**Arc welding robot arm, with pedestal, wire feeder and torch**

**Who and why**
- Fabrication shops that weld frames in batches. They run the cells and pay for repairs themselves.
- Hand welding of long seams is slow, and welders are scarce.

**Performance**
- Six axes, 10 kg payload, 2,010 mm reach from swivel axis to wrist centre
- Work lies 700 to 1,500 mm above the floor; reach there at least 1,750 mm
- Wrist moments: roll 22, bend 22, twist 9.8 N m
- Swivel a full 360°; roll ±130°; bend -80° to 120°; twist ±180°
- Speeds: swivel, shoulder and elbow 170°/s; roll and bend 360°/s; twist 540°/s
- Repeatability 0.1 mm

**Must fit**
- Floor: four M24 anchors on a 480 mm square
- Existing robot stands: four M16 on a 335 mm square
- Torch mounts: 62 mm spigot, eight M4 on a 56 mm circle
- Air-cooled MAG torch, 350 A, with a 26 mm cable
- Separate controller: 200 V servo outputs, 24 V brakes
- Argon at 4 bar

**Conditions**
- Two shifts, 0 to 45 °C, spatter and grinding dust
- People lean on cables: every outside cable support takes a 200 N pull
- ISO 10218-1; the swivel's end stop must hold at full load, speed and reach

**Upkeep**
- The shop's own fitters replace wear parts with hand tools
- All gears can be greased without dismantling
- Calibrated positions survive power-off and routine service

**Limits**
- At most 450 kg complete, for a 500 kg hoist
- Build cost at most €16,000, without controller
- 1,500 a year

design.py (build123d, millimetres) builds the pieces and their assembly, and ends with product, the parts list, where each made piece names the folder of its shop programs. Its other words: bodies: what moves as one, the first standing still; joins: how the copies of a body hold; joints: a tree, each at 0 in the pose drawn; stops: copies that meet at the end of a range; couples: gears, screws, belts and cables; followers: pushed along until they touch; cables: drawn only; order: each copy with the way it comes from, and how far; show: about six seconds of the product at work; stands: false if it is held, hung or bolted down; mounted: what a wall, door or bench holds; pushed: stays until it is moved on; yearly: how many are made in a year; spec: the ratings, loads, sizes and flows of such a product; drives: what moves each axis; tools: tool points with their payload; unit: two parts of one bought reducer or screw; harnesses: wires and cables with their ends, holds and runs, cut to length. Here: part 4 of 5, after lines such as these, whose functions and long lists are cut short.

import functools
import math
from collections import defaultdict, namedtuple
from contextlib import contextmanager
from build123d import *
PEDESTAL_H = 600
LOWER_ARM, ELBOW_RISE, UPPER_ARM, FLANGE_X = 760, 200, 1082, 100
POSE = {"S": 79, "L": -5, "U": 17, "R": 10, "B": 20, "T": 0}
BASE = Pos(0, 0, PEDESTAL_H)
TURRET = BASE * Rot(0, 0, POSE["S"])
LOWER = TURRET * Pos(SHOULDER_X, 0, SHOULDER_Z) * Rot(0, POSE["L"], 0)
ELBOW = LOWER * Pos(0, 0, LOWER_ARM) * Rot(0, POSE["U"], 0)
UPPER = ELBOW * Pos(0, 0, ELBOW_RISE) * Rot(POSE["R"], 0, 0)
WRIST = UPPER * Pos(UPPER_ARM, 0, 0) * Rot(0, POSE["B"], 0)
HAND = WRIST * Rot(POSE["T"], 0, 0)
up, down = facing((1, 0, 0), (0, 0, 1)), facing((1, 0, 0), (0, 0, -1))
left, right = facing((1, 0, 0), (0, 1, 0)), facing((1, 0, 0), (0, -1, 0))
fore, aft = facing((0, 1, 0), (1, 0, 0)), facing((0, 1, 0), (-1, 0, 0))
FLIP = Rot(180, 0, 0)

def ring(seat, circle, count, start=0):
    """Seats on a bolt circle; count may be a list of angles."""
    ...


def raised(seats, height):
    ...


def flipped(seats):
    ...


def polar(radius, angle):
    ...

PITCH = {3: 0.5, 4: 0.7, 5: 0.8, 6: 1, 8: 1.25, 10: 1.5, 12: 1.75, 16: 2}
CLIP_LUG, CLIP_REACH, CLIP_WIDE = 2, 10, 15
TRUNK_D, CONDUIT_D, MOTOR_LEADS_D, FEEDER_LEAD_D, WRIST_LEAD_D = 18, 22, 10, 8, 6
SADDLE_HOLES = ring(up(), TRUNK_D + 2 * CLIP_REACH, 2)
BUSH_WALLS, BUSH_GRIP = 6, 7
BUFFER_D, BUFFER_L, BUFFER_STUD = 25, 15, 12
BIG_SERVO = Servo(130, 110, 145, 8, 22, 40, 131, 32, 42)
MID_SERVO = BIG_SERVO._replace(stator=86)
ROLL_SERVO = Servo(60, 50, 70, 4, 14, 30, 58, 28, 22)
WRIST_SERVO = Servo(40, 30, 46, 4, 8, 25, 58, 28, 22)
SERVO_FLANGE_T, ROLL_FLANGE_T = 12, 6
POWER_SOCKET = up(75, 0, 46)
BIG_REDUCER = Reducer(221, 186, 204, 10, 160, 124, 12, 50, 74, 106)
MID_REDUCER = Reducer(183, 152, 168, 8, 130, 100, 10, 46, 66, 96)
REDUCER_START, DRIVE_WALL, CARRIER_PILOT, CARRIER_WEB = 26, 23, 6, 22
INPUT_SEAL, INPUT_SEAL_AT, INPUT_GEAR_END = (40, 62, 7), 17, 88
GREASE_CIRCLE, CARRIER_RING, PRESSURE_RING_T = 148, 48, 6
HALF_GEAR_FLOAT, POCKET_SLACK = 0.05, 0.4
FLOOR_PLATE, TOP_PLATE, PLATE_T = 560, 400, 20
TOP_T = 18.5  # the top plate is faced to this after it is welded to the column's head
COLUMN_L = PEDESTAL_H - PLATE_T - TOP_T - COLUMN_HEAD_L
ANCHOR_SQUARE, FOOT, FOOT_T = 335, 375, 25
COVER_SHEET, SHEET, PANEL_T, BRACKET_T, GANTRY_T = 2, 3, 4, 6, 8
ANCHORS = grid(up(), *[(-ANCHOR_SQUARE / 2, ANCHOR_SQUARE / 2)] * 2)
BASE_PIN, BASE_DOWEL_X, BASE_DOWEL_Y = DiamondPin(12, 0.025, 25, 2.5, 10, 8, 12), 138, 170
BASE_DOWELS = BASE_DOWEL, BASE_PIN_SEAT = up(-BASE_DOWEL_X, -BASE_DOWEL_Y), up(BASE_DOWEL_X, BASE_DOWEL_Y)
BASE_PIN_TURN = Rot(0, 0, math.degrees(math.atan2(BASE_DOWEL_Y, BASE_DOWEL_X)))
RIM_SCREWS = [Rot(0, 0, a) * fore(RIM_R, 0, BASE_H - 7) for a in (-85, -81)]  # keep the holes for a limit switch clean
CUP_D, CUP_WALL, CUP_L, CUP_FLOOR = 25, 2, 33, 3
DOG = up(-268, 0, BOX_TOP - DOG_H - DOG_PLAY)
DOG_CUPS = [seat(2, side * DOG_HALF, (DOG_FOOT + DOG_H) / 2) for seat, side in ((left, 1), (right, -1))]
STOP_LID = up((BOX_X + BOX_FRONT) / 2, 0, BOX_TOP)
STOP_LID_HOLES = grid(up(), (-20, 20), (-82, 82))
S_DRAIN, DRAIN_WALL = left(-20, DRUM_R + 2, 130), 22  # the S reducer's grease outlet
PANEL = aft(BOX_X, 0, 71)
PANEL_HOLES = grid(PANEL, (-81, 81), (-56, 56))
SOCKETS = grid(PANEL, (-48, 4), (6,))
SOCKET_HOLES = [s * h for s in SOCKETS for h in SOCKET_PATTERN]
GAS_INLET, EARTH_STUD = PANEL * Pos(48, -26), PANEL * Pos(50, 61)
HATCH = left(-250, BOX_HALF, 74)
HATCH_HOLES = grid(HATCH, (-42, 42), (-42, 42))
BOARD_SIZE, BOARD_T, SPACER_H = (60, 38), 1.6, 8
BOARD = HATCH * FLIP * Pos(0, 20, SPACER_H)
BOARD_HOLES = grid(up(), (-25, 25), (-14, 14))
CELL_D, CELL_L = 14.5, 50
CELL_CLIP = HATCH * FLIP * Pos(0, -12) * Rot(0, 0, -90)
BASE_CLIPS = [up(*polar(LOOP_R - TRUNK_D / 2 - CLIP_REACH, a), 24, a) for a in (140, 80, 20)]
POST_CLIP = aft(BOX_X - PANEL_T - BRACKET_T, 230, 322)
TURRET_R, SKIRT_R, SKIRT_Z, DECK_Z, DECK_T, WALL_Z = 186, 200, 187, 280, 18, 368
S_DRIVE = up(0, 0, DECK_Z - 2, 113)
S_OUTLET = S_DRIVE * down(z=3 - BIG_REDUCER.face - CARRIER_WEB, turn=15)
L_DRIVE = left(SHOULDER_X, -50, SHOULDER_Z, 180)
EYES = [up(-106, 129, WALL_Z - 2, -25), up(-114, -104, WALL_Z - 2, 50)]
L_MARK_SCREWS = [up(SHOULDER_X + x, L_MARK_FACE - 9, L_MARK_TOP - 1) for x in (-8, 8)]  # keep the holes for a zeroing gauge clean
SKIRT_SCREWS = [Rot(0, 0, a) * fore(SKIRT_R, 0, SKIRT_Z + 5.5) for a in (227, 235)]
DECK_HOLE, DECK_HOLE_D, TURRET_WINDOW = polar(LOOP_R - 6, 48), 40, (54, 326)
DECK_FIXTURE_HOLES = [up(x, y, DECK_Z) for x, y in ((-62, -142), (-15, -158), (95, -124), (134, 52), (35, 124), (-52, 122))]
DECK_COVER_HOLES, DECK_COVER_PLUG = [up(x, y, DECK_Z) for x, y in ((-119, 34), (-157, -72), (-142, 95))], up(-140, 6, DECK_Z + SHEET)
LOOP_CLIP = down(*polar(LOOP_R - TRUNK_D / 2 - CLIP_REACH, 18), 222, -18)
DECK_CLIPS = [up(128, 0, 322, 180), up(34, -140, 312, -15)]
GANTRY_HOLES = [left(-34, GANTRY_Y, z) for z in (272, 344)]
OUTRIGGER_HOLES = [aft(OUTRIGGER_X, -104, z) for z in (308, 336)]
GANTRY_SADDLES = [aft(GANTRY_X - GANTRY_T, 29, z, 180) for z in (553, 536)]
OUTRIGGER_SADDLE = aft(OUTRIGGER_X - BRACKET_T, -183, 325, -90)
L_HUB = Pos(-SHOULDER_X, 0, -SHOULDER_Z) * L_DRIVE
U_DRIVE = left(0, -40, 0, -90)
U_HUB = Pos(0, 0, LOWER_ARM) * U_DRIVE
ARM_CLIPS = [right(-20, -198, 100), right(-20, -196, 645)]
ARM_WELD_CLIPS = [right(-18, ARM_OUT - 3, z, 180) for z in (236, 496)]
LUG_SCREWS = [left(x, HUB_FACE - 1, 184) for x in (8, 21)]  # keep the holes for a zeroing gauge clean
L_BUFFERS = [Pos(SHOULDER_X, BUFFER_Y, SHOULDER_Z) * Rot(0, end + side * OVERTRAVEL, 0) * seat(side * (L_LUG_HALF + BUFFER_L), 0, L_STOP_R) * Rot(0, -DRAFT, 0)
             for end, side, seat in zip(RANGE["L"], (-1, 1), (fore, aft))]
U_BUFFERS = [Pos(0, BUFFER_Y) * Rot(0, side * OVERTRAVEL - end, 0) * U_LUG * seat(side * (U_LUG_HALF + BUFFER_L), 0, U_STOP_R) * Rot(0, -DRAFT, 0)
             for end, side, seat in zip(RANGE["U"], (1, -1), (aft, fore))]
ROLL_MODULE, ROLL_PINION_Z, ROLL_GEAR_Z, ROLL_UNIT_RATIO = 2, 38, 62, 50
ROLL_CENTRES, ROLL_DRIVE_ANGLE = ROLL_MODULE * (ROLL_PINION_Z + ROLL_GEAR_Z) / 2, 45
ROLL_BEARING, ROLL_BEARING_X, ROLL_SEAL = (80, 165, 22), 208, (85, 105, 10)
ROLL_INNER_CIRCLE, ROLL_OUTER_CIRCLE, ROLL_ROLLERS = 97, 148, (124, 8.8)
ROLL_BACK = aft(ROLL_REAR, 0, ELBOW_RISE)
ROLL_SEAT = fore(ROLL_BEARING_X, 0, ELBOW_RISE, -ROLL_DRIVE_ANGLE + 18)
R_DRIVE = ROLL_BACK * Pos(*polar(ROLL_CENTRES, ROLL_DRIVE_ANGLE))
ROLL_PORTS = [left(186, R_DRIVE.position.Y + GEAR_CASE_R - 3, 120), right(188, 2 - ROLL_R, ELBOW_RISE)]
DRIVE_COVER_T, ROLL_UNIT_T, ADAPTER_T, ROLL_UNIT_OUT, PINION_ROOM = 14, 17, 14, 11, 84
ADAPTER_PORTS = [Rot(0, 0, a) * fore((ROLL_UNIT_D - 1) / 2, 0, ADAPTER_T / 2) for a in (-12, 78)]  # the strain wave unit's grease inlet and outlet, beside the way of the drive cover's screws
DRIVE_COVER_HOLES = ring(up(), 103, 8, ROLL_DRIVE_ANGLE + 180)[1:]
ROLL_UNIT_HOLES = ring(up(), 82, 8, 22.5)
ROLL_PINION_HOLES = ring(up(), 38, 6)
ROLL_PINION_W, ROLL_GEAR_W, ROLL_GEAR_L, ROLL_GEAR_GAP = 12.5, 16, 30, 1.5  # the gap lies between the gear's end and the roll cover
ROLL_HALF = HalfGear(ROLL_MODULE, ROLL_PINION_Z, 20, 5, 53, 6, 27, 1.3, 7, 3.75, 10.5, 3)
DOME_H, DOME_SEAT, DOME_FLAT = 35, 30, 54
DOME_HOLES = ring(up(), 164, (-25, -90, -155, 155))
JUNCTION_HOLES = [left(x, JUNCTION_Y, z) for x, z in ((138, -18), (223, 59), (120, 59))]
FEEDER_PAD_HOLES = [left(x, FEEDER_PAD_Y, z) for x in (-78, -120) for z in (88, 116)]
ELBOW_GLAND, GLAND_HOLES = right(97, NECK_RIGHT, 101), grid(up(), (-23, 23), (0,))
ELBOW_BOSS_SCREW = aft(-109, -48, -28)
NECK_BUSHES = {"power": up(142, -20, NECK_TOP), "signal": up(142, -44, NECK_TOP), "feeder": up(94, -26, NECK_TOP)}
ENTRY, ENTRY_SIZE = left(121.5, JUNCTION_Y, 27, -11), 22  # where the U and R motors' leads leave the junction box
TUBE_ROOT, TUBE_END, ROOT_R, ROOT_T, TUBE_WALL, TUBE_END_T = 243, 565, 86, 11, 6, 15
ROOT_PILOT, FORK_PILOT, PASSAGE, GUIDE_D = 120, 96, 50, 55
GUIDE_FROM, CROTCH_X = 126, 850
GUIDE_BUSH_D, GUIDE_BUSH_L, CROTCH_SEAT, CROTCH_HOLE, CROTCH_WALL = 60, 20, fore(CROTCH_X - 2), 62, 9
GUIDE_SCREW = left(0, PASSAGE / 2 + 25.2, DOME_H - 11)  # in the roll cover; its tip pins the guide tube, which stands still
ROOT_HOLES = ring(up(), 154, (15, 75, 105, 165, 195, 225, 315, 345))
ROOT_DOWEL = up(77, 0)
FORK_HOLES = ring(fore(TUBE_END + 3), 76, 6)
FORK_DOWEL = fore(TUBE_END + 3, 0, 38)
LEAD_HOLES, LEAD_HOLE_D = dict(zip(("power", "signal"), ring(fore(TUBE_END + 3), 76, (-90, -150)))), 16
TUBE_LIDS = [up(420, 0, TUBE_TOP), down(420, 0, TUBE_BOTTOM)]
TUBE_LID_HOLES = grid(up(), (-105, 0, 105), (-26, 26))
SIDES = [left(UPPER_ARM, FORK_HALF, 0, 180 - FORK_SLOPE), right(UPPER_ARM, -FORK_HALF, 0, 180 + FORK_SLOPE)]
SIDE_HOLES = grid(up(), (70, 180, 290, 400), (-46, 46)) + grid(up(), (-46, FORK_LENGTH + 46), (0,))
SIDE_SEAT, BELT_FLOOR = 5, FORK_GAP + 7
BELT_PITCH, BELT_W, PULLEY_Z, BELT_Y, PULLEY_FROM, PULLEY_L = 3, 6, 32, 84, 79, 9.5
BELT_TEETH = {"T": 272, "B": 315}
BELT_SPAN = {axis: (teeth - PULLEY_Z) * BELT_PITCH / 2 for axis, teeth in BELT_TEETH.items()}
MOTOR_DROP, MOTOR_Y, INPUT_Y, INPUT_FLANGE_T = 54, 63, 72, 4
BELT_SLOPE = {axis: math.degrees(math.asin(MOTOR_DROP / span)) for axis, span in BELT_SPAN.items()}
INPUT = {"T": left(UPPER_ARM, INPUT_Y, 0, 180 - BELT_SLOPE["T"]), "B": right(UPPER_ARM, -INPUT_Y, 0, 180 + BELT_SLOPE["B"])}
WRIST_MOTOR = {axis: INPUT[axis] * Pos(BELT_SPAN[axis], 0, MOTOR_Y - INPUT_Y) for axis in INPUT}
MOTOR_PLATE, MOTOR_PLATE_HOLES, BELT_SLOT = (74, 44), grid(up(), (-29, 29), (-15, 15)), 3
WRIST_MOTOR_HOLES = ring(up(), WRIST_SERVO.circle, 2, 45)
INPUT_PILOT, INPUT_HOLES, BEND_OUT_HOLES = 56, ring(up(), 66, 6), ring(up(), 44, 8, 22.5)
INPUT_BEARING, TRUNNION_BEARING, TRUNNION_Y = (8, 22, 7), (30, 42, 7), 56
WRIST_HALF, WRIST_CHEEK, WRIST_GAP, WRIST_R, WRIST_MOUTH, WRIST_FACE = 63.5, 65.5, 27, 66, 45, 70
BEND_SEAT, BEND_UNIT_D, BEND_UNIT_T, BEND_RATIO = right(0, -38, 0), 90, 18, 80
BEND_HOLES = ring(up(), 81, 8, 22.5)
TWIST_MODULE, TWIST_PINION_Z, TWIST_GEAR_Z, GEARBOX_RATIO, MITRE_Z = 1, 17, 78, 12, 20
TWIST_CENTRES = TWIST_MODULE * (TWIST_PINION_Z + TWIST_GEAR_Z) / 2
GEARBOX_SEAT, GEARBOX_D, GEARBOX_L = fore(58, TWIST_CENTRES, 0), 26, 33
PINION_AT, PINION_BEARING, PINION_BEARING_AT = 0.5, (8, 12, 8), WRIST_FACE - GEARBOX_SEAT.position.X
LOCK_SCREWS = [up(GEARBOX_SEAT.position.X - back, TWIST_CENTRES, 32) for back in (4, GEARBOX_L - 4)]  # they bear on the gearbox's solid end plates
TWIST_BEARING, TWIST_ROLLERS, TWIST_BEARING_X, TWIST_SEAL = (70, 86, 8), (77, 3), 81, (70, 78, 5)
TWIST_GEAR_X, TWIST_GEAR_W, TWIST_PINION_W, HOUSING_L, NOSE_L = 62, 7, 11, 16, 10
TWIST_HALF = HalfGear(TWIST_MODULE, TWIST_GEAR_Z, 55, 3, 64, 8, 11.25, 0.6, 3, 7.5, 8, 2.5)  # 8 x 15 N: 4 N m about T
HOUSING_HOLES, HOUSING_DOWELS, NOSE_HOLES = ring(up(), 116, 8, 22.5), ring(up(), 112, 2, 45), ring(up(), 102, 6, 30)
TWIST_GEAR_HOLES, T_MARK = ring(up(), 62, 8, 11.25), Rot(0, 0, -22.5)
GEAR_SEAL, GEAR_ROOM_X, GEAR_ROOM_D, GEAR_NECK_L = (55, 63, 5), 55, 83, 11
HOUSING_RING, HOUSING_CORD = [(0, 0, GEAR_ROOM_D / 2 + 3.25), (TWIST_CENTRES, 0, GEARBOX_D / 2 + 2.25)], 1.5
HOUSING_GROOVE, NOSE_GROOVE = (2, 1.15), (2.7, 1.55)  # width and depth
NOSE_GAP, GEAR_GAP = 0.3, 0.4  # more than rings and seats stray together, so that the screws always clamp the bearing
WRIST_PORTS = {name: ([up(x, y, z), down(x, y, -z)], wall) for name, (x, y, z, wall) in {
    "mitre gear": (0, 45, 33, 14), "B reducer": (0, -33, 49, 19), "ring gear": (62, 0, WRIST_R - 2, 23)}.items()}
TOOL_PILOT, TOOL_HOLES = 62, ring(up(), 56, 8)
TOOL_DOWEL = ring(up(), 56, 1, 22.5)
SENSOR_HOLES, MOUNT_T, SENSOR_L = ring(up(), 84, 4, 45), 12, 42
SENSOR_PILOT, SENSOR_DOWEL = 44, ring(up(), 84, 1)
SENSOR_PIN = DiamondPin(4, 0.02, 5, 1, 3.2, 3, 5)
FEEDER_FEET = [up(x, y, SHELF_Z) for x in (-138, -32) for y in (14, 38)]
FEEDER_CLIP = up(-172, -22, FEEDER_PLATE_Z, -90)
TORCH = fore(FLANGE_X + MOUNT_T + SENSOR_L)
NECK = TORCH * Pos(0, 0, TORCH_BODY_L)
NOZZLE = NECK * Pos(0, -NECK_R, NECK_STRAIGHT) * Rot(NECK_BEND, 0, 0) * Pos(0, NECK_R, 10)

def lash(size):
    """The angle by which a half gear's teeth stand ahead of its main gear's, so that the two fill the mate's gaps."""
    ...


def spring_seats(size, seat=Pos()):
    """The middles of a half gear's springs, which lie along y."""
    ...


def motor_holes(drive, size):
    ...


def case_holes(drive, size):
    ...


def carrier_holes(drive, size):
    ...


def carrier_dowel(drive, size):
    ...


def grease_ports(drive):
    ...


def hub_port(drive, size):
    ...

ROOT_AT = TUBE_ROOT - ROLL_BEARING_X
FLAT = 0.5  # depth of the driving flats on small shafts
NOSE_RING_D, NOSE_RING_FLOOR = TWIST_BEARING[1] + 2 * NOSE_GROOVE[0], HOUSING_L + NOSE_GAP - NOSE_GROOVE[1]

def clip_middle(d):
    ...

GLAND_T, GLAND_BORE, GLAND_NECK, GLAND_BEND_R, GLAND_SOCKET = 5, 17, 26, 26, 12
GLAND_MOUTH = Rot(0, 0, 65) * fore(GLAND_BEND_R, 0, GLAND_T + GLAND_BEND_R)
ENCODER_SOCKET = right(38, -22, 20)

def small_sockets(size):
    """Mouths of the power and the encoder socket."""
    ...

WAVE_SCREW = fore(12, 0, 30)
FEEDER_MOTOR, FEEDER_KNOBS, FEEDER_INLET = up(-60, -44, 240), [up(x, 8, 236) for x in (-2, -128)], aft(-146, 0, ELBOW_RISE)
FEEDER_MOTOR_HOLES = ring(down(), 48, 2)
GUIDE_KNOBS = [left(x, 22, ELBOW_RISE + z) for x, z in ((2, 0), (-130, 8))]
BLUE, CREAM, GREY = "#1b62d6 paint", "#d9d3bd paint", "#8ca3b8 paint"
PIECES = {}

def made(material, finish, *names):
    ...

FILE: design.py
def bought(name, what, material=None, finish=None, grams=None, **more):
    PIECES[name] = {"bought": what, **({"material": material, "finish": finish, "grams": grams} if material else {}), **more}


def at(place, x=0, y=0, z=0):
    return [round(v, 3) for v in (place * Pos(x, y, z)).position]


def way(place, x=0, y=0, z=1):
    return [round(v, 6) for v in ((place * Pos(x, y, z)).position - place.position).normalized()]


def threads(seats, d, depth, male=False, pitch=None):
    return [{"male": male, "d": d, "pitch": pitch or PITCH[d], "from": at(s), "to": at(s, z=-depth)} for s in seats]


made("mild steel S235", GREY, "Floor plate", "Column", "Column head", "Top plate")
made("ductile iron", BLUE, "Base", "Turret")  # GJS-500-7: they take the S stop's blow
# Heat treated to T6 before they are milled
made("aluminium A356", BLUE, "Lower arm", "Elbow", "Roll cover", "Arm tube", "Fork", "Side cover", "Wrist body")
made("structural steel S355", CREAM, "Connector plate", "Cable post", "Upper bracket", "Lower bracket", "Feeder bracket")
made("structural steel S355", BLUE, "Battery hatch", "Roll shaft")
made("wear steel 450 HB", "blackened steel", "L pressure ring", "U pressure ring")
made("mild steel S235", "blackened steel", "Crush cup")
made("steel DC01", BLUE, "Junction cover", "Tube lid", "Stop lid", "Deck cover")
made("steel DC01", "zinc steel", "Motor plate")
made("aluminium 6061-T6", BLUE, "Drive cover", "Motor adapter", "Bearing housing", "Wrist nose")
made("aluminium 6061-T6", "aluminium", "Twist input housing", "Bend input housing", "Torch mount")
made("alloy steel 42CrMo4", "blackened steel", "Tool flange", "Roll gear", "Roll pinion", "Twist gear", "Twist pinion", "Input shaft", "Bend input shaft",
     "Roll half gear", "Twist half gear", "Stop dog")
made("spring steel", "bright steel", "Roll gear spring", "Twist gear spring")
made("aluminium 6061-T6", "black anodised", "Guide tube")
made("acetal (POM)", "black plastic", "Guide bush")
made("FR4", "green plastic", "Battery board")

MAIN = {"S": (BIG_SERVO, BIG_REDUCER, 121), "L": (BIG_SERVO, BIG_REDUCER, 161), "U": (MID_SERVO, MID_REDUCER, 121)}
for axis, (servo, reducer, ratio) in MAIN.items():
    big = servo is BIG_SERVO
    unit = f"AC servo motor 200 V, {'1.8 kW, 8.6' if big else '1.2 kW, 5.7'} N m, 5000 rpm at most, flange 130, with 24 V brake and absolute encoder"
    bought(f"{axis} motor stator", unit, "steel", "black paint", 5400 if big else 3700)
    bought(f"{axis} motor rotor", unit, "steel", "bright steel", 2700 if big else 1900, threads=threads([down(z=-servo.reach)], 6, 18))
    bought(f"{axis} motor brake", unit, "steel", "black paint", 1150)
    bought(f"{axis} motor encoder", unit, "PBT-GF30", "black plastic", 250)
    unit = f"two-stage cycloidal reducer with main bearings and input gear, {reducer.outside} across, {ratio} to 1, {1225 if big else 600} N m"
    bought(f"{axis} reducer case", unit, "alloy steel", "grey steel", 5200 if big else 3500)
    bought(f"{axis} reducer carrier", unit, "alloy steel", "bright steel", 8700 if big else 5400, threads=threads(carrier_holes(up(), reducer), reducer.out_screw, 22))
    bought(f"{axis} input gear", unit, "alloy steel", "bright steel", 420)
for axis, unit, grams in (("R", "200 W, 0.64 N m, flange 60 with shaft seal", 1400), ("B", "150 W, 0.48 N m, flange 40", 800), ("T", "150 W, 0.48 N m, flange 40", 800)):
    unit = f"AC servo motor 200 V, {unit}, 6000 rpm at most, with 24 V brake and absolute encoder"
    wrist = axis != "R"
    bought(f"{axis} motor", unit, "aluminium", "black paint", 0.8 * grams, threads=threads(motor_holes(down(), WRIST_SERVO), 4, 9) * wrist)
    bought(f"{axis} motor rotor", unit, "steel", "bright steel", 0.2 * grams, threads=threads([down(z=-WRIST_SERVO.reach)], 3, 7) * wrist)
unit = f"strain wave reducer, unit 20 with output bearing, {ROLL_UNIT_RATIO} to 1, 25 N m"
bought("R reducer housing", unit, "alloy steel", BLUE, 620)
bought("R flexspline", unit, "alloy steel", "bright steel", 260, threads=threads(flipped(raised(ROLL_PINION_HOLES, -ROLL_UNIT_OUT)), 6, 10))
bought("R wave generator", unit, "alloy steel", "bright steel", 120, threads=threads([WAVE_SCREW], 4, 5.5))
unit = f"strain wave reducer, hat unit 20 with output bearing, {BEND_RATIO} to 1, 34 N m rated, 74 peak"
bought("B reducer housing", unit, "alloy steel", "grey steel", 480)
bought("B flexspline", unit, "alloy steel", "bright steel", 300, threads=threads(raised(BEND_OUT_HOLES, 26), 4, 10))
bought("B wave generator", unit, "alloy steel", "bright steel", 90, threads=threads([up(z=15.7)], 3, 8.7))
unit = f"planetary gearbox 26 mm, low backlash, {GEARBOX_RATIO} to 1, 3 N m rated, 4.8 peak, hardened shaft"
for name, grams in (("T gearbox housing", 75), ("T gearbox input", 15), ("T gearbox output", 40)):
    bought(name, unit, "alloy steel", "bright steel", grams)
bought("Mitre gear", f"mitre gear, module 1, {MITRE_Z} teeth, hardened, bore 6 with flat", "alloy steel", "blackened steel", 11)
bought("Pulley", f"timing pulley HTD 3M, {PULLEY_Z} teeth, 6 mm belt, bore 8 with flat", "aluminium 6061", "aluminium", 16)
for axis, teeth in BELT_TEETH.items():
    bought(f"{axis} belt", f"timing belt round-tooth 3 mm, 6 wide, endless, {teeth * BELT_PITCH} long, {teeth} teeth", "rubber", "black rubber", round(teeth * 0.04), flexible=True)
# The roll, wrist and input bearings have seals of their own, which are not drawn
unit = "bolted crossed roller bearing 80 x 165 x 22, static 50.9 kN"
bought("Roll bearing outer ring", unit, "bearing steel", "ground steel", 1479)
bought("Roll bearing inner ring", unit, "bearing steel", "ground steel", 1121, threads=threads(ring(up(z=22), ROLL_INNER_CIRCLE, 10), 5, 22))
for name, unit, grams in (("Flange", "slim crossed roller bearing 70 x 86 x 8, split outer ring, static 9.8 kN", 100), ("Wrist", "thin section bearing 30 x 42 x 7, radial, 2.9 kN", 25)):
    bought(f"{name} bearing outer ring", unit, "bearing steel", "ground steel", 0.57 * grams)
    bought(f"{name} bearing inner ring", unit, "bearing steel", "ground steel", 0.43 * grams)
bought("Input bearing outer ring", "BEARING 608")
bought("Input bearing inner ring", "BEARING 608")
bought("Pinion bearing", "drawn cup needle bearing {} x {} x {}, 2.7 kN".format(*PINION_BEARING), "bearing steel", "ground steel", 2.7)
for name, size, grams in (("Input seal", INPUT_SEAL, 27), ("Roll seal", ROLL_SEAL, 60)):
    bought(name, "rotary shaft seal {} x {} x {}, type A, fkm".format(*size), "rubber", "black rubber", grams)
bought("Gear seal", "slim lip seal {} x {} x {}, nbr".format(*GEAR_SEAL), "rubber", "black rubber", 7)
bought("Flange seal", "slim lip seal {} x {} x {}, fkm".format(*TWIST_SEAL), "rubber", "black rubber", 9)
for bore in (BIG_REDUCER.body - 4, MID_REDUCER.body - 4, CARRIER_RING, TWIST_BEARING[1]):
    bought(f"O-ring {bore}", f"ORING {bore}x2")
bought("Housing O-ring", f"O-ring 95 x {HOUSING_CORD}, nbr, 70 Shore A", "rubber", "black rubber", 0.7)
bought("Circlip", "DIN471 20x1.2")
bought("Snap ring", "flat snap ring SW 55 for a shaft of 55, 2.3 x 1.5", "spring steel", "blackened steel", 4.6)
for size in ("4x10", "6x16", "8x20", "12x40"):
    bought(f"Dowel {size}", f"ISO2338 {size}")
for name, size, grams in (("Diamond pin", SENSOR_PIN, 0.6), ("Base diamond pin", BASE_PIN, 19)):
    bought(name, f"diamond locating pin, hardened, head {size.d} f7 x {size.length}, shank {size.shank_d} p6 x {size.shank_l}", "steel", "ground steel", grams)
for name, what in (("Anchor washer", "ISO7089 M16"), ("Blanking screw", "ISO4762 M5x8"), ("Low blanking screw", "ISO7380 M5x8")):
    PIECES[name] = {"bought": what, "finish": "yellow zinc steel"}
bought("Earth screw", "ISO4762 M5x12")
bought("Gas fitting nut", "ISO4035 M10x1")
bought("Set screw", "ISO4026 M4x5")
bought("Lock screw", "ISO4026 M6x12")
bought("Grease screw", "ISO4762 M6x8")
bought("Grease screw ring", "flat sealing ring DIN 7603 6 x 10 x 1, copper, for M6", "copper", "copper", 0.4)
bought("Core plug", "core plug DIN 443, 8", "steel", BLUE, 0.6)
bought("Buffer", f"polyurethane stop buffer {BUFFER_D} x {BUFFER_L}, 92 Shore A, on a steel plate with M8 stud", "TPU", "black rubber", 22, threads=threads([up()], 8, BUFFER_STUD, True))
for name, kind in (("Drain elbow", "swivel elbow"), ("Drain fitting", "straight")):
    bought(name, f"push-in fitting, {kind}, M10x1, 8 mm", "brass", "brass", 22, threads=threads([up()], 10, 8, True, 1))
bought("Bearing spacer", "ground spacer ring 8 x 12 x 1", "steel", "ground steel", 0.5)
bought("Plug ring", "flat sealing ring DIN 7603 10 x 14 x 1, copper, for M10", "copper", "copper", 0.6)
bought("Pulley screw", "ISO7380 M3x6")
bought("Pulley washer", "large washer M3, 3.2 x 11 x 0.8", "steel", "zinc steel", 0.5)
bought("Grease plug", "screw plug DIN 910 M10x1", "steel", BLUE, 12, threads=threads([up()], 10, 8, True, 1))
bought("Lifting eye", "eye bolt DIN 580 M12", "steel", BLUE, 170, threads=threads([up()], 12, 20.5, True))
for name, d in (("Cable clip", TRUNK_D), ("Conduit clip", CONDUIT_D), ("Small clip", CELL_D), ("Cell clip", CELL_D)):
    bought(name, f"rubber-lined P-clip {d} x {CLIP_WIDE}", "steel", "zinc steel", 14)
bought("Cable saddle", f"rubber-lined two-hole saddle clamp {TRUNK_D} x {CLIP_WIDE}", "steel", "zinc steel", 20)
for name, d, grams in (("Trunk bush", TRUNK_D, 30), ("Feeder lead bush", FEEDER_LEAD_D, 2), ("Lead bush", WRIST_LEAD_D, 1.5)):
    bought(name, f"split snap-in strain relief bush for a cable of {d}", "rubber", "black rubber", grams)
bought("Conduit gland", f"split flange gland with a 90 degree elbow that can be set round, for corrugated conduit of {CONDUIT_D}, which locks in its grooves", "aluminium", "black paint", 62)
bought("Entry grommet", f"slit cable entry grommet {ENTRY_SIZE} square, for a bundle of {MOTOR_LEADS_D}", "rubber", "black rubber", 9)
bought("Crotch seal", f"snap-in dust grommet for a tube of {GUIDE_D}, silicone", "silicone", "black rubber", 11)  # shuts the wrist motors' room toward the arc
bought("Board spacer", "hexagon standoff M3x8, male and female", "brass", "brass", 1.4, threads=threads([up()], 3, 3, True) + threads([up(z=SPACER_H)], 3, 6))
bought("Encoder cell", "primary lithium cell 3.6 V 2.4 Ah, size AA, with leads", "steel", "#6a3fa0 plastic", 19)
# The power and the signal connector have like shells and differ in their inserts
for socket, hood, insert in (("Base socket", "Hood", "modular, 8 poles of 16 A and 12 of 10 A for 250 V, 25 of 4 A for 50 V, and the frame's earth contact"),
                             ("Signal socket", "Signal hood", "250 V, 42 gold-plated crimp poles of 10 A")):
    unit = f"heavy-duty connector, size 10 B, {insert}, with locking lever and hood"
    bought(socket, unit, "aluminium", "aluminium", 190)
    bought(hood, unit, "aluminium", "#a9adb3 paint", 260)
bought("Gas fitting", "bulkhead hose fitting M10x1, 6 mm", "brass", "brass", 30, threads=threads([up()], 10, 12, True, 1))
# Torch and feeder come insulated from their mounts; their insulators and inner passages are not drawn
unit = "robot MAG torch 350 A, air cooled, 45 degree neck, with shock sensor"
for name, material, finish, grams in (("Shock sensor", "aluminium", "aluminium", 650), ("Torch body", "aluminium", "aluminium", 600), ("Torch neck", "brass", "chrome", 280),
                                      ("Gas nozzle", "copper", "copper", 90), ("Contact tip", "copper", "copper", 50)):
    bought(name, unit, material, finish, grams)
unit = "four-roll robot wire feeder 42 V 80 W, with gas valve"
bought("Feeder frame", unit, "aluminium", "aluminium", 2700,
       threads=threads(flipped(FEEDER_FEET), 6, 12) + threads([FEEDER_CLIP], 6, 6) + threads(FEEDER_KNOBS, 6, 14) + threads(GUIDE_KNOBS, 5, 11) + threads([FEEDER_INLET], 12, 15))
bought("Feeder motor", unit, "steel", "#2b2730 paint", 1400, threads=threads(FEEDER_MOTOR_HOLES, 5, 11))
for name in ("Front pressure knob", "Rear pressure knob"):
    bought(name, unit, "PA6", "black plastic", 20, threads=threads([up()], 6, 10, True))
bought("Feeder inlet", unit, "PA6", "black plastic", 25, threads=threads([up()], 12, 11, True))
bought("Guide knob", "knurled thumb screw M5x8 with a plastic head of 17", "PA6", "black plastic", 4, threads=threads([up()], 5, 8, True))

# ================================================================ putting it together
# Each step gives its copies their place and their body, and says where they come from: along their own z, unless told otherwise.
# Screws get threadlocker, and the drive cover, motor adapter and side covers liquid gasket; neither is listed as a join
PLACES, BODIES, JOINS = defaultdict(list), defaultdict(list), []


def copy(piece, body, place):
    PLACES[piece].append(place)
    BODIES[body].append(f"{piece}-{len(PLACES[piece])}")
    return BODIES[body][-1]


def last(piece):
    return f"{piece}-{len(PLACES[piece])}"


def bring(copies, come, travel):
    """travel is a length, or a list of moves outward in the frame that the copies come from."""
    if isinstance(travel, list):
        return {"put": copies, "path": [at(Pos(-come.position) * come, *move) for move in travel]}
    return {"put": copies, "from": way(come), "travel": travel}

def put(piece, body, places, travel=30, come=None, **joins):
    places = places if isinstance(places, list) else [places]
    copies = [copy(piece, body, p) for p in places]
    JOINS.extend([c, other, kind] for c in copies for kind, other in joins.items())
    return bring(copies, come or places[0], travel)


def screws(d, length, body, frame, seats, grip, travel=None, painted=False):
    """The screws of the covers are painted with them."""
    name = f"{'Cover screw' if painted else 'Screw'} M{d}x{length}"
    PIECES[name] = {"bought": f"ISO4762 M{d}x{length}", **({"finish": BLUE} if painted else {})}
    return put(name, body, raised([frame * s for s in seats], grip), travel or length + 1)


def group(name, steps, come, travel):
    """Built on the bench, then fitted as one."""
    return [{"group": name, "steps": [{"put": steps[0]["put"]}, *steps[1:]]}, bring(["@" + name], come, travel)]


HOLDS = {}


def clips(piece, d, body, frame, length=10, **seats):
    steps = []
    for name, seat in seats.items():
        steps += [put(piece, body, frame * seat, 6), screws(6, length, body, frame, [seat], CLIP_LUG)]
        hold(name, piece, frame * seat * clip_middle(d) * left())
    return steps


def saddles(body, frame, **seats):
    steps = []
    for name, seat in seats.items():
        steps += [put("Cable saddle", body, frame * seat, 6), screws(6, 8, body, frame * seat, SADDLE_HOLES, CLIP_LUG)]
        hold(name, "Cable saddle", frame * seat * left(z=clip_middle(TRUNK_D).position.Z))
    return steps


def hold(name, piece, place):
    HOLDS[name] = {"by": last(piece), "at": at(place), "along": way(place)}


def bush(name, piece, body, place, wall, grip=BUSH_GRIP):
    step = put(piece, body, place, 25, snap=wall)
    hold(name, piece, place * Pos(0, 0, -grip / 2))
    return step


def bearing(name, outer, inner, place, come, housing):
    rings = [copy(f"{name} bearing outer ring", outer, place), copy(f"{name} bearing inner ring", inner, place)]
    JOINS.extend([[rings[0], housing, "press"]] if housing else [])
    return bring(rings, come, 25)


def half_gear(name, size, body, face, ring, hub):
    """The springs go into the main gear's face, the half gear over them, and a ring into the hub's groove."""
    return [put(f"{name} gear spring", body, [s * left(0, -size.fitted / 2) for s in spring_seats(size, face)], 12, face),
            put(f"{name} half gear", body, face * Rot(0, 0, lash(size)), 15),
            put(ring, body, face * Pos(0, 0, size.width + HALF_GEAR_FLOAT), 10, snap=hub)]


def plugs(body, seats):
    return [put("Plug ring", body, seats, 5), put("Grease plug", body, raised(seats, 1), 12)]


def fit_reducer(axis, casting, body, drive, other, hub):
    """The case goes on the link that carries the motor; the carrier turns with the other."""
    size = MAIN[axis][1]
    steps = [bring([copy(f"{axis} reducer case", body, drive), copy(f"{axis} reducer carrier", other, hub)], drive, 0),
             put(f"O-ring {size.body - 4}", body, drive * Pos(0, 0, -REDUCER_START - 8), 12),
             put(f"O-ring {CARRIER_RING}", other, hub * FLIP * Pos(0, 0, size.face - 0.8), 5),
             put("Dowel 8x20", other, raised(carrier_dowel(hub, size), -10), 12, press=f"{axis} reducer carrier-1")]
    return [put("Input seal", body, drive * FLIP * Pos(0, 0, INPUT_SEAL_AT - INPUT_SEAL[2]), 25, drive, press=casting),
            *group(f"{axis} reducer", steps, drive * FLIP, 90),
            screws(size.case_screw, 40 if size is BIG_REDUCER else 35, body, drive, case_holes(up(), size), size.rim - size.seat),
            *plugs(body, grease_ports(drive))]


def fit_motor(axis, body, drive, encoder):
    size, rotor = MAIN[axis][0], f"{axis} rotor"
    steps = [bring([copy(f"{axis} motor stator", body, drive), copy(f"{axis} motor rotor", rotor, drive),
                    copy(f"{axis} motor brake", body, drive * Pos(0, 0, size.stator)), copy(f"{axis} motor encoder", body, encoder)], drive, 0),
             put(f"{axis} input gear", rotor, drive, 40, drive * FLIP),
             screws(6, 55, rotor, drive, [down()], INPUT_GEAR_END - 7)]
    return [*group(f"{axis} motor", steps, drive, [(0, 0, 106), (*polar(300, 67), 0)] if axis == "S" else 100), screws(8, 25, body, drive, motor_holes(up(), size), SERVO_FLANGE_T)]


def carrier_screws(axis, body, hub):
    """Their heads bear on the base's iron, or on a steel ring in the aluminium arm."""
    size = MAIN[axis][1]
    if axis == "S":
        return [screws(size.out_screw, 40, body, hub, carrier_holes(up(), size), CARRIER_WEB)]
    return [put(f"{axis} pressure ring", body, hub_port(hub, size), 60), screws(size.out_screw, 45, body, hub, carrier_holes(up(), size), CARRIER_WEB + PRESSURE_RING_T)]


DRIVE = {"S": TURRET * S_DRIVE, "L": TURRET * L_DRIVE, "U": ELBOW * U_DRIVE, "R": ELBOW * R_DRIVE * Pos(0, 0, DRIVE_COVER_T + ROLL_UNIT_T + ADAPTER_T),
         "B": UPPER * WRIST_MOTOR["B"] * FLIP, "T": UPPER * WRIST_MOTOR["T"] * down(turn=180)}
ENCODER = {axis: DRIVE[axis] * up(0, 0, MAIN[axis][0].stator + MAIN[axis][0].brake, turn) for axis, turn in (("S", 22), ("L", 0), ("U", 90))}
panel, hatch = BASE * PANEL, BASE * HATCH

pedestal = [put("Floor plate", "base", Pos()), put("Column", "base", Pos(0, 0, PLATE_T), weld="Floor plate-1"),
            *group("pedestal head", [put("Column head", "base", Pos(0, 0, PLATE_T + COLUMN_L), weld="Column-1"),
                                     put("Top plate", "base", Pos(0, 0, PEDESTAL_H - TOP_T), weld="Column head-1")], BASE, 30),
            put("Dowel 12x40", "base", BASE * BASE_DOWEL * Pos(0, 0, -12), 14, press="Top plate-1"),
            put("Base diamond pin", "base", BASE * BASE_PIN_SEAT * BASE_PIN_TURN, 14, press="Top plate-1")]

# Grease goes into S by a deck plug, and leaves the reducer's foot by a hose to the plug in the drum's wall.
# The arm harness is clipped into the open base, and its loop is laid and clipped as base and turret come together.
drain = [BASE * S_OUTLET, BASE * S_DRAIN * down(z=-DRAIN_WALL)]
swivel = [
    put("Turret", "turret", TURRET),
    put("Core plug", "turret", [TURRET * s for s in raised(DECK_FIXTURE_HOLES, -1)], 10, press="Turret-1"),
    put("Blanking screw", "turret", [TURRET * s for s in L_MARK_SCREWS], 10),
    *[screws(4, 8, "turret", TURRET, [seat], 0, painted=True) for seat in SKIRT_SCREWS],
    *[put("Buffer", "turret", TURRET * seat, 14) for seat in L_BUFFERS],
    *fit_reducer("S", "Turret-1", "turret", DRIVE["S"], "base", BASE * S_DRIVE),
    *clips("Cable clip", TRUNK_D, "turret", TURRET, loop=LOOP_CLIP),
    bush("trunk", "Trunk bush", "turret", TURRET * up(*DECK_HOLE, DECK_Z), "Turret-1", DECK_T),
    *clips("Small clip", CELL_D, "turret", TURRET, deck=DECK_CLIPS[0], ledge=DECK_CLIPS[1]),
    *group("base", [put("Base", "base", BASE), put("Drain elbow", "base", drain[0], 10), put("Drain fitting", "base", drain[1], 10), *plugs("base", [BASE * S_DRAIN]),
                    *[put("Blanking screw", "base", BASE * seat, 10) for seat in RIM_SCREWS],
                    *clips("Cable clip", TRUNK_D, "base", BASE, floor1=BASE_CLIPS[0], floor2=BASE_CLIPS[1], floor3=BASE_CLIPS[2])], FLIP, 80),
    *carrier_screws("S", "base", BASE * S_DRIVE),
    *group("stop dog", [put("Stop dog", "dog", BASE * DOG), *[step for seat in DOG_CUPS for step in (
        put("Crush cup", "dog", BASE * DOG * seat, 10), screws(6, 12, "dog", BASE * DOG, [seat], CUP_FLOOR, 45))]], BASE, 60),
    put("Stop lid", "base", BASE * STOP_LID, 10),
    screws(4, 10, "base", BASE * STOP_LID, STOP_LID_HOLES, COVER_SHEET, painted=True),
    put("Deck cover", "turret", TURRET, 10),
    screws(4, 10, "turret", TURRET, DECK_COVER_HOLES, SHEET, painted=True),
    *plugs("turret", [TURRET * DECK_COVER_PLUG])]

shoulder = [
    *group("swivel", swivel, BASE, 50),
    *[step for seat in ANCHORS for sideways in [[(0, 0, 55), tuple(seat.position)]]
      for step in (put("Anchor washer", "base", BASE * seat * Pos(0, 0, FOOT_T), sideways), screws(16, 50, "base", BASE, [seat], FOOT_T + 3, sideways))],
    *fit_reducer("L", "Turret-1", "turret", DRIVE["L"], "lower arm", LOWER * L_HUB),
    *fit_motor("S", "turret", DRIVE["S"], ENCODER["S"]),
    *fit_motor("L", "turret", DRIVE["L"], ENCODER["L"]),
    put("Lifting eye", "turret", [TURRET * s for s in EYES], 22),
    put("Lower arm", "lower arm", LOWER, 70, LOWER * right()),
    *carrier_screws("L", "lower arm", LOWER * L_HUB),
    put("Low blanking screw", "lower arm", [LOWER * s for s in LUG_SCREWS], 10),
    *plugs("lower arm", [LOWER * hub_port(L_HUB, BIG_REDUCER), LOWER * hub_port(U_HUB, MID_REDUCER)]),
    *clips("Conduit clip", CONDUIT_D, "lower arm", LOWER, arm1=ARM_CLIPS[0], arm2=ARM_CLIPS[1]),
    *clips("Cable clip", TRUNK_D, "lower arm", LOWER, weld4=ARM_WELD_CLIPS[0], weld5=ARM_WELD_CLIPS[1])]

roll, roll_drive, roll_seat = UPPER * fore(ROLL_BEARING_X), ELBOW * R_DRIVE, ELBOW * ROLL_SEAT
pinion_turn = 180 - ROLL_DRIVE_ANGLE + (180 - (POSE["R"] + ROLL_DRIVE_ANGLE) * ROLL_GEAR_Z) / ROLL_PINION_Z - lash(ROLL_HALF) / 2
roll_pinion = roll_drive * FLIP * up(0, 0, ROLL_UNIT_OUT, pinion_turn)
# The half gear meets the roll gear first; the roll shaft is then turned against the motor's brake until the main pinion slides in too.
elbow = [
    put("Elbow", "elbow", ELBOW),
    *fit_reducer("U", "Elbow-1", "elbow", DRIVE["U"], "lower arm", LOWER * U_HUB),
    *[step for port in ROLL_PORTS for step in plugs("elbow", [ELBOW * port])],
    *[put("Buffer", "elbow", ELBOW * seat, 14) for seat in U_BUFFERS],
    screws(8, 10, "elbow", ELBOW, [ELBOW_BOSS_SCREW], 0, painted=True),
    put("Conduit gland", "elbow", ELBOW * ELBOW_GLAND, 10),
    screws(5, 12, "elbow", ELBOW * ELBOW_GLAND, GLAND_HOLES, GLAND_T),
    *[bush(f"{name} neck", "Feeder lead bush" if name == "feeder" else "Lead bush", "elbow", ELBOW * seat, "Elbow-1") for name, seat in NECK_BUSHES.items()],
    put("Entry grommet", "elbow", ELBOW * ENTRY, 25),
    *group("roll bearing", [bring([copy("Roll bearing outer ring", "elbow", roll_seat), copy("Roll bearing inner ring", "upper arm", roll)], roll, 0),
                            put("Roll gear", "upper arm", roll * Pos(0, 0, -ROLL_GEAR_L), 10, roll * FLIP),
                            screws(5, 35, "upper arm", roll, ring(down(), ROLL_INNER_CIRCLE, 10), ROLL_GEAR_L - 5.5)], roll, 50),
    screws(5, 25, "elbow", roll_seat, ring(up(), ROLL_OUTER_CIRCLE, 10), 16.6),
    put("Roll seal", "elbow", ELBOW * ROLL_BACK * FLIP, 14, ELBOW * ROLL_BACK, press="Elbow-1"),
    *group("roll shaft", [put("Roll shaft", "upper arm", roll),
                          put("Dowel 6x16", "upper arm", roll * ROOT_DOWEL * Pos(0, 0, ROOT_AT - 8), 10, press="Roll shaft-1")], roll, 10),
    screws(5, 20, "upper arm", roll, ring(up(), ROLL_INNER_CIRCLE, 10), ROOT_AT - 3.5),
    *group("roll drive", [put("Drive cover", "elbow", roll_drive),
                          bring([copy("R reducer housing", "elbow", roll_drive), copy("R flexspline", "R pinion", roll_drive * Rot(0, 0, -pinion_turn))], roll_drive, 30),
                          put("Motor adapter", "elbow", DRIVE["R"] * Pos(0, 0, -ADAPTER_T), 10),
                          screws(5, 40, "elbow", DRIVE["R"], ROLL_UNIT_HOLES, 0, painted=True),
                          *[step for port in ADAPTER_PORTS for seat in [DRIVE["R"] * Pos(0, 0, -ADAPTER_T) * port]
                            for step in (put("Grease screw ring", "elbow", seat, 5), put("Grease screw", "elbow", seat * Pos(0, 0, 1), 12))],
                          put("Roll pinion", "R pinion", roll_pinion, 10),
                          screws(6, 12, "R pinion", roll_pinion, ROLL_PINION_HOLES, ROLL_PINION_W - 7),
                          *half_gear("Roll", ROLL_HALF, "R pinion", roll_pinion * Pos(0, 0, ROLL_PINION_W), "Circlip", "Roll pinion-1"),
                          *group("R motor", [bring([copy("R motor", "elbow", DRIVE["R"]), copy("R motor rotor", "R rotor", DRIVE["R"])], roll_drive, 0),
                                             put("R wave generator", "R rotor", roll_drive, 25, roll_drive * FLIP),
                                             put("Set screw", "R rotor", roll_drive * WAVE_SCREW * Pos(0, 0, -FLAT), 7)], roll_drive, 35),
                          screws(4, 12, "elbow", DRIVE["R"], motor_holes(up(), ROLL_SERVO), ROLL_FLANGE_T)], roll_drive, 35),
    screws(5, 25, "elbow", roll_drive, DRIVE_COVER_HOLES, DRIVE_COVER_T, painted=True)]
hold("gland", "Conduit gland", ELBOW * ELBOW_GLAND * GLAND_MOUTH * Pos(0, 0, GLAND_SOCKET / 2))
hold("elbow", "Conduit gland", ELBOW * ELBOW_GLAND)
hold("entry", "Entry grommet", ELBOW * ENTRY * fore(0, 0, -ENTRY_SIZE / 2))

TOOTH_TURN = 360 / PULLEY_Z
shaft = {axis: UPPER * INPUT[axis] * Rot(0, 0, TOOTH_TURN / 2) for axis in INPUT}
gearbox, wrist_face, flange = WRIST * GEARBOX_SEAT, WRIST * fore(WRIST_FACE), HAND * fore(FLANGE_X)
mitre_turn = POSE["B"] - (180 - BELT_SLOPE["T"] + TOOTH_TURN / 2) + 180 / MITRE_Z
twist_turn = 180 + (180 - (POSE["T"] - lash(TWIST_HALF) / 2) * TWIST_GEAR_Z) / TWIST_PINION_Z
bend_depth = Pos(0, 0, -INPUT_Y - BEND_SEAT.position.Y)

# The small gears are driven by a flat or a key, and are kept on their shafts by retaining compound.
# The half gear meets the twist pinion first; the flange is then turned against the held mitre gear until the ring gear slides in too.
wrist = [
    put("Wrist body", "wrist", WRIST),
    put("Gear seal", "wrist", WRIST * fore(GEAR_ROOM_X - GEAR_SEAL[2]), 30, press="Wrist body-1"),
    *group("twist gearbox", [bring([copy("T gearbox housing", "wrist", gearbox), copy("T gearbox input", "T mitre", gearbox * Rot(0, 0, mitre_turn)),
                                    copy("T gearbox output", "T pinion", gearbox * Rot(0, 0, twist_turn))], gearbox, 0),
                             put("Twist pinion", "T pinion", gearbox * up(0, 0, PINION_AT, twist_turn), 20, glue="T gearbox output-1")], gearbox, 65),
    put("Lock screw", "wrist", [WRIST * up(seat.position.X, TWIST_CENTRES, GEARBOX_D / 2 + 12) for seat in LOCK_SCREWS], 38),
    put("Mitre gear", "T mitre", WRIST * fore(0, TWIST_CENTRES, 0, mitre_turn), [(-9, 0, 0), (0, 30, 0)], WRIST, glue="T gearbox input-1"),
    put("Dowel 4x10", "wrist", [wrist_face * s for s in raised(HOUSING_DOWELS, -6)], 10, press="Wrist body-1"),
    *group("tool flange", [put("Bearing housing", "wrist", wrist_face),
                           put("Pinion bearing", "wrist", gearbox * Pos(0, 0, PINION_BEARING_AT), 10, flange * FLIP, press="Bearing housing-1"),
                           put("Housing O-ring", "wrist", wrist_face * Pos(0, 0, HOUSING_GROOVE[1] / 2), 5, flange * FLIP),
                           bearing("Flange", "wrist", "flange", WRIST * fore(TWIST_BEARING_X), flange, None),
                           put("Tool flange", "flange", flange, 10),
                           put("Twist gear", "flange", HAND * fore(TWIST_GEAR_X), 16, flange * FLIP),
                           screws(3, 25, "flange", HAND * fore(TWIST_GEAR_X), flipped(TWIST_GEAR_HOLES), -3.5),
                           *half_gear("Twist", TWIST_HALF, "flange", HAND * fore(TWIST_GEAR_X) * FLIP, "Snap ring", "Twist gear-1")], flange, 30),
    screws(4, 20, "wrist", wrist_face, HOUSING_HOLES, HOUSING_L - 4.5),
    put(f"O-ring {TWIST_BEARING[1]}", "wrist", wrist_face * Pos(0, 0, (NOSE_RING_FLOOR + HOUSING_L + NOSE_GAP) / 2), 20),
    put("Wrist nose", "wrist", wrist_face * Pos(0, 0, HOUSING_L)),
    screws(4, 12, "wrist", wrist_face, NOSE_HOLES, HOUSING_L + NOSE_L - 4.5),
    put("Flange seal", "wrist", wrist_face * down(z=HOUSING_L + NOSE_L), 15, flange, press="Wrist nose-1"),
    bearing("Wrist", "wrist", "upper arm", WRIST * left(0, TRUNNION_Y), WRIST * left(), "Wrist body-1"),
    bring([copy("B reducer housing", "wrist", WRIST * BEND_SEAT), copy("B flexspline", "upper arm", UPPER * INPUT["B"] * bend_depth),
           copy("B wave generator", "B input", shaft["B"] * bend_depth)], WRIST * BEND_SEAT, 35),
    screws(5, 25, "wrist", WRIST * BEND_SEAT, BEND_HOLES, BEND_UNIT_T),
    *[step for side in zip(*[[WRIST * seat for seat in seats] for seats, _ in WRIST_PORTS.values()])
      for step in (put("Grease screw ring", "wrist", list(side), 5), put("Grease screw", "wrist", raised(side, 1), 12))]]


def fit_belt_drive(axis, housing):
    seat, motor, driven, rotor = UPPER * INPUT[axis], UPPER * WRIST_MOTOR[axis], f"{axis} input", f"{axis} rotor"
    spindle = motor * Rot(0, 0, (BELT_SPAN[axis] / BELT_PITCH + 0.5) % 1 * TOOTH_TURN)
    pulleys = {driven: shaft[axis] * Pos(0, 0, PULLEY_FROM - INPUT_Y), rotor: spindle * Pos(0, 0, PULLEY_FROM - MOTOR_Y)}
    cartridge = [put(housing, "upper arm", seat),
                 bearing("Input", "upper arm", driven, seat, seat, housing + "-1"),
                 put("Bearing spacer", driven, seat * Pos(0, 0, -1), 20, seat * FLIP),  # leads the pulley screw's force past the balls
                 bearing("Input", "upper arm", driven, seat * Pos(0, 0, -8), seat * FLIP, housing + "-1"),
                 put("Input shaft" if axis == "T" else "Bend input shaft", driven, shaft[axis], 35, seat * FLIP)]
    if axis == "T":
        cartridge.append(put("Mitre gear", driven, shaft[axis] * Pos(0, 0, TWIST_CENTRES - INPUT_Y), 12, seat * FLIP, glue=last("Input shaft")))
    steps = [*group(f"{axis} input", cartridge, seat, 40), screws(4, 10, "upper arm", seat, INPUT_HOLES, INPUT_FLANGE_T)]
    if axis == "B":
        steps.append(screws(4, 20, "upper arm", seat, BEND_OUT_HOLES, INPUT_FLANGE_T))
    steps += [*group(f"{axis} motor", [put("Motor plate", "upper arm", motor),
                                       bring([copy(f"{axis} motor", "upper arm", DRIVE[axis]), copy(f"{axis} motor rotor", rotor, spindle * FLIP)], DRIVE[axis], 30),
                                       screws(4, 10, "upper arm", motor, WRIST_MOTOR_HOLES, SHEET)], motor, 135),
              screws(4, 10, "upper arm", motor, MOTOR_PLATE_HOLES, SHEET)]
    for body, place in pulleys.items():
        steps += [put("Pulley", body, place, 16), put("Pulley washer", body, place * Pos(0, 0, PULLEY_L), 5),
                  screws(3, 40, body, place, [up()], PULLEY_L + 0.8) if body == "B input" else put("Pulley screw", body, place * Pos(0, 0, PULLEY_L + 0.8), 10)]
    return steps + [{"put": [copy(f"{axis} belt", "upper arm", seat * Pos(0, 0, BELT_Y - INPUT_Y))], "in_place": "wound"}]


upper_arm = [
    put("Arm tube", "upper arm", UPPER),
    put("Dowel 6x16", "upper arm", UPPER * FORK_DOWEL * Pos(0, 0, -8), 10, press="Arm tube-1"),
    *[bush(f"{name} tube", "Lead bush", "upper arm", UPPER * seat * Pos(0, 0, BUSH_GRIP - TUBE_END_T - 3), "Arm tube-1") for name, seat in LEAD_HOLES.items()],
    *group("fork", [put("Fork", "upper arm", UPPER), put("Guide bush", "upper arm", UPPER * fore(TUBE_END + 3.2), 25, roll * FLIP, press="Fork-1"),
                    put("Crotch seal", "upper arm", UPPER * CROTCH_SEAT, 20, snap="Fork-1")], roll, 20),
    screws(8, 35, "upper arm", UPPER, flipped(FORK_HOLES), TUBE_END_T + 3),
    *group("wrist", wrist, WRIST * fore(), 130),
    *fit_belt_drive("T", "Twist input housing"),
    *fit_belt_drive("B", "Bend input housing")]

arm = [
    *group("elbow", elbow, DRIVE["U"], 60),
    *carrier_screws("U", "lower arm", LOWER * U_HUB),
    *fit_motor("U", "elbow", DRIVE["U"], ENCODER["U"]),
    *group("upper arm", upper_arm, roll, 30),
    *[screws(6, 20, "upper arm", roll, [hole], ROOT_AT + ROOT_T, [(0, 0, 26), (40, 0, 0)]) for hole in ROOT_HOLES],
    *group("guide tube", [put("Guide tube", "elbow", ELBOW * fore(GUIDE_FROM, 0, ELBOW_RISE)), put("Roll cover", "elbow", ELBOW * ROLL_BACK, 45),
                          screws(5, 25, "elbow", ELBOW * ROLL_BACK, [GUIDE_SCREW], 0, 30)], ELBOW * ROLL_BACK, 700),
    screws(4, 40, "elbow", ELBOW * ROLL_BACK, DOME_HOLES, DOME_SEAT, painted=True)]

welding_kit = [
    *group("torch mount", [put("Torch mount", "flange", flange), put("Dowel 4x10", "flange", [flange * s for s in raised(TOOL_DOWEL, -5)], 10, flange * FLIP, press="Torch mount-1"),
                           put("Diamond pin", "flange", [flange * s for s in raised(SENSOR_DOWEL, MOUNT_T)], 8, press="Torch mount-1")], flange, 10),
    screws(4, 16, "flange", flange, TOOL_HOLES, MOUNT_T - 4.5),
    bring([copy(piece, "flange", HAND * seat) for piece, seat in (("Shock sensor", fore(FLANGE_X + MOUNT_T)), ("Torch body", TORCH), ("Torch neck", NECK),
                                                                  ("Gas nozzle", NOZZLE), ("Contact tip", NOZZLE))], flange, 20),
    screws(5, 40, "flange", flange, SENSOR_HOLES, MOUNT_T + 30),
    *group("feeder", [bring([copy(piece, "elbow", ELBOW * seat) for piece, seat in (
        ("Feeder frame", Pos()), ("Feeder motor", FEEDER_MOTOR), ("Front pressure knob", FEEDER_KNOBS[0]), ("Rear pressure knob", FEEDER_KNOBS[1]),
        ("Feeder inlet", FEEDER_INLET))], ELBOW, 0),
        screws(5, 16, "elbow", ELBOW * FEEDER_MOTOR, FEEDER_MOTOR_HOLES, 8, 95),
        put("Guide knob", "elbow", [ELBOW * s for s in GUIDE_KNOBS], 10),
        put("Feeder bracket", "elbow", ELBOW, 10, ELBOW * FLIP),
        screws(6, 12, "elbow", ELBOW, flipped(FEEDER_FEET), PANEL_T)], ELBOW, 70),
    screws(8, 16, "elbow", ELBOW, FEEDER_PAD_HOLES, PANEL_T),
    put("Upper bracket", "turret", TURRET, 10, TURRET * left()),
    screws(8, 20, "turret", TURRET, GANTRY_HOLES, GANTRY_T),
    put("Lower bracket", "turret", TURRET, 10, TURRET * aft()),
    screws(6, 16, "turret", TURRET, OUTRIGGER_HOLES, BRACKET_T),
    *saddles("turret", TURRET, weld2a=GANTRY_SADDLES[0], weld2b=GANTRY_SADDLES[1], weld3=OUTRIGGER_SADDLE),
    *clips("Cable clip", TRUNK_D, "elbow", ELBOW, 8, weld6=FEEDER_CLIP)]

sockets, cell = [BASE * s for s in raised(SOCKETS, PANEL_T)], BASE * CELL_CLIP * clip_middle(CELL_D) * Rot(90, 0, 0)
closing = [
    *group("connector plate", [put("Connector plate", "base", BASE), put("Base socket", "base", sockets[0], 15), put("Signal socket", "base", sockets[1], 15),
                               screws(4, 8, "base", BASE, SOCKET_HOLES, PANEL_T + 4),
                               put("Gas fitting", "base", BASE * GAS_INLET * Pos(0, 0, PANEL_T), 15), put("Gas fitting nut", "base", BASE * GAS_INLET * FLIP, 12)], panel, 20),
    put("Cable post", "base", BASE, 10, panel),
    screws(5, 12, "base", BASE, PANEL_HOLES[:2], PANEL_T),
    screws(5, 20, "base", BASE, PANEL_HOLES[2:], PANEL_T + BRACKET_T),
    put("Earth screw", "base", BASE * EARTH_STUD * Pos(0, 0, PANEL_T), 13),
    *clips("Cable clip", TRUNK_D, "base", BASE, 8, weld1=POST_CLIP),
    *group("battery hatch", [put("Battery hatch", "base", BASE), put("Board spacer", "base", raised([BASE * BOARD * h for h in BOARD_HOLES], -SPACER_H), 6),
                             put("Battery board", "base", BASE * BOARD, 5), screws(3, 6, "base", BASE * BOARD, BOARD_HOLES, BOARD_T),
                             put("Cell clip", "base", BASE * CELL_CLIP, 6), put("Encoder cell", "base", cell, 40, clamp="Cell clip-1"),
                             screws(4, 6, "base", BASE, [CELL_CLIP], CLIP_LUG)], hatch, 30),
    screws(4, 10, "base", BASE, HATCH_HOLES, PANEL_T),
    put("Junction cover", "elbow", ELBOW, 10, ELBOW * left()),
    screws(4, 10, "elbow", ELBOW, JUNCTION_HOLES, COVER_SHEET, painted=True),
    *[step for lid in TUBE_LIDS for step in (put("Tube lid", "upper arm", UPPER * lid, 10), screws(4, 8, "upper arm", UPPER * lid, TUBE_LID_HOLES, COVER_SHEET, painted=True))],
    *[step for side in SIDES for step in (put("Side cover", "upper arm", UPPER * side, 15), screws(4, 12, "upper arm", UPPER * side, SIDE_HOLES, SIDE_SEAT, painted=True))],
    put("Hood", "base", sockets[0], 30),
    put("Signal hood", "base", sockets[1], 30)]

# ================================================================ wiring
# The controller's cabinet is left out; its rails arrive at the two base sockets, and its stop button cuts the servo amplifiers.
#   200 V three-phase, one servo amplifier an axis -> power socket -> motors: S, L 12.5 A (AWG14), U 8.5 A (AWG16), R, B, T 1.6 A (AWG22); three times that for seconds
#   24 V, 3.3 A, one brake output an axis -> power socket -> brakes: S, L, U 0.8 A, R, B, T 0.3 A (AWG24, for R AWG22)
#   5 V, 0.9 A, encoder inputs -> signal socket -> six encoders, 0.15 A each (S, L AWG26, U, R, B, T AWG22, AWG24 beyond the wrist's plugs), their data on screened pairs, whose drain wires (FG) have a pin in every plug
#   3.6 V, under 1 mA, cell -> battery board -> the six encoders' turn counters (AWG26)
#   42 V, 2.5 A and 24 V, 0.3 A, welding source -> power and signal socket -> feeder motor (AWG20) and gas valve (AWG24)
#   24 V, 10 mA, stop input -> signal socket -> feeder -> two leads in the torch cable -> the shock sensor's opening contact (AWG26)
#   welding current, 350 A at 30% duty -> welding cable (120 mm2) -> feeder -> torch cable -> tip; it returns by the work's own lead
#   earth: 6 mm2 to a screw in the base casting, and a conductor to each motor's frame
# The power socket's modules: 16 A for the phases and earths of S and L, 10 A for the phases of U, R, B and T, 4 A for the brakes, the feeder's motor
# and the earths of R, B and T. The earth of U lies on the frame's own earth contact, which bonds the shell too.
# The controller's power cable: 2.5 mm2 cores for the phases and earths of S and L, 1.5 mm2 for those of U, 0.5 mm2 for those of R, B and T, the brakes and the feeder.
# Inside the castings the wires lie in braid; outside, in conduit or in a closed silicone sleeve that bears weld spatter.
def lead(frame, *points):
    return [at(frame, *p) for p in points]


def end(on, by, seat, **more):
    return {"on": on, "by": by, "at": at(seat), "out": way(seat), "row": way(seat, 1, 0, 0), **more}


def free_end(by, body, seat, **more):
    return {"by": by, "body": body, "at": at(seat), "out": way(seat), "row": way(seat, 1, 0, 0), **more}


def holds(*names, **more):
    return {name: {**HOLDS[name], **more} for name in names}


def run(cover, *via):
    return {"via": list(via), "cover": cover}


def motor_ends(axes):
    ends = {}
    for axis in axes:
        if axis in MAIN:
            ends[f"{axis} power"] = end(f"{axis} motor stator-1", "M17 6", DRIVE[axis] * POWER_SOCKET, keyed="axis label", after="@feeder")
            ends[f"{axis} encoder"] = end(f"{axis} motor encoder-1", "M12 8", ENCODER[axis] * ENCODER_SOCKET, keyed="axis label", after="@feeder")
        else:
            kinds = ("M12 power 6", "M12 8") if axis == "R" else ("Micro-Fit 2x3", "Nano-Fit 2x4")  # sealed where they lie outside
            angled = {"exit": way(ELBOW, 0.5, 0, -1)} if axis == "R" else {}
            for name, plug, seat in zip(("power", "encoder"), kinds, small_sockets(ROLL_SERVO if axis == "R" else WRIST_SERVO)):
                ends[f"{axis} {name}"] = end(f"{axis} motor-1", plug, DRIVE[axis] * seat, keyed="axis label", after="@feeder", **angled)
    return ends
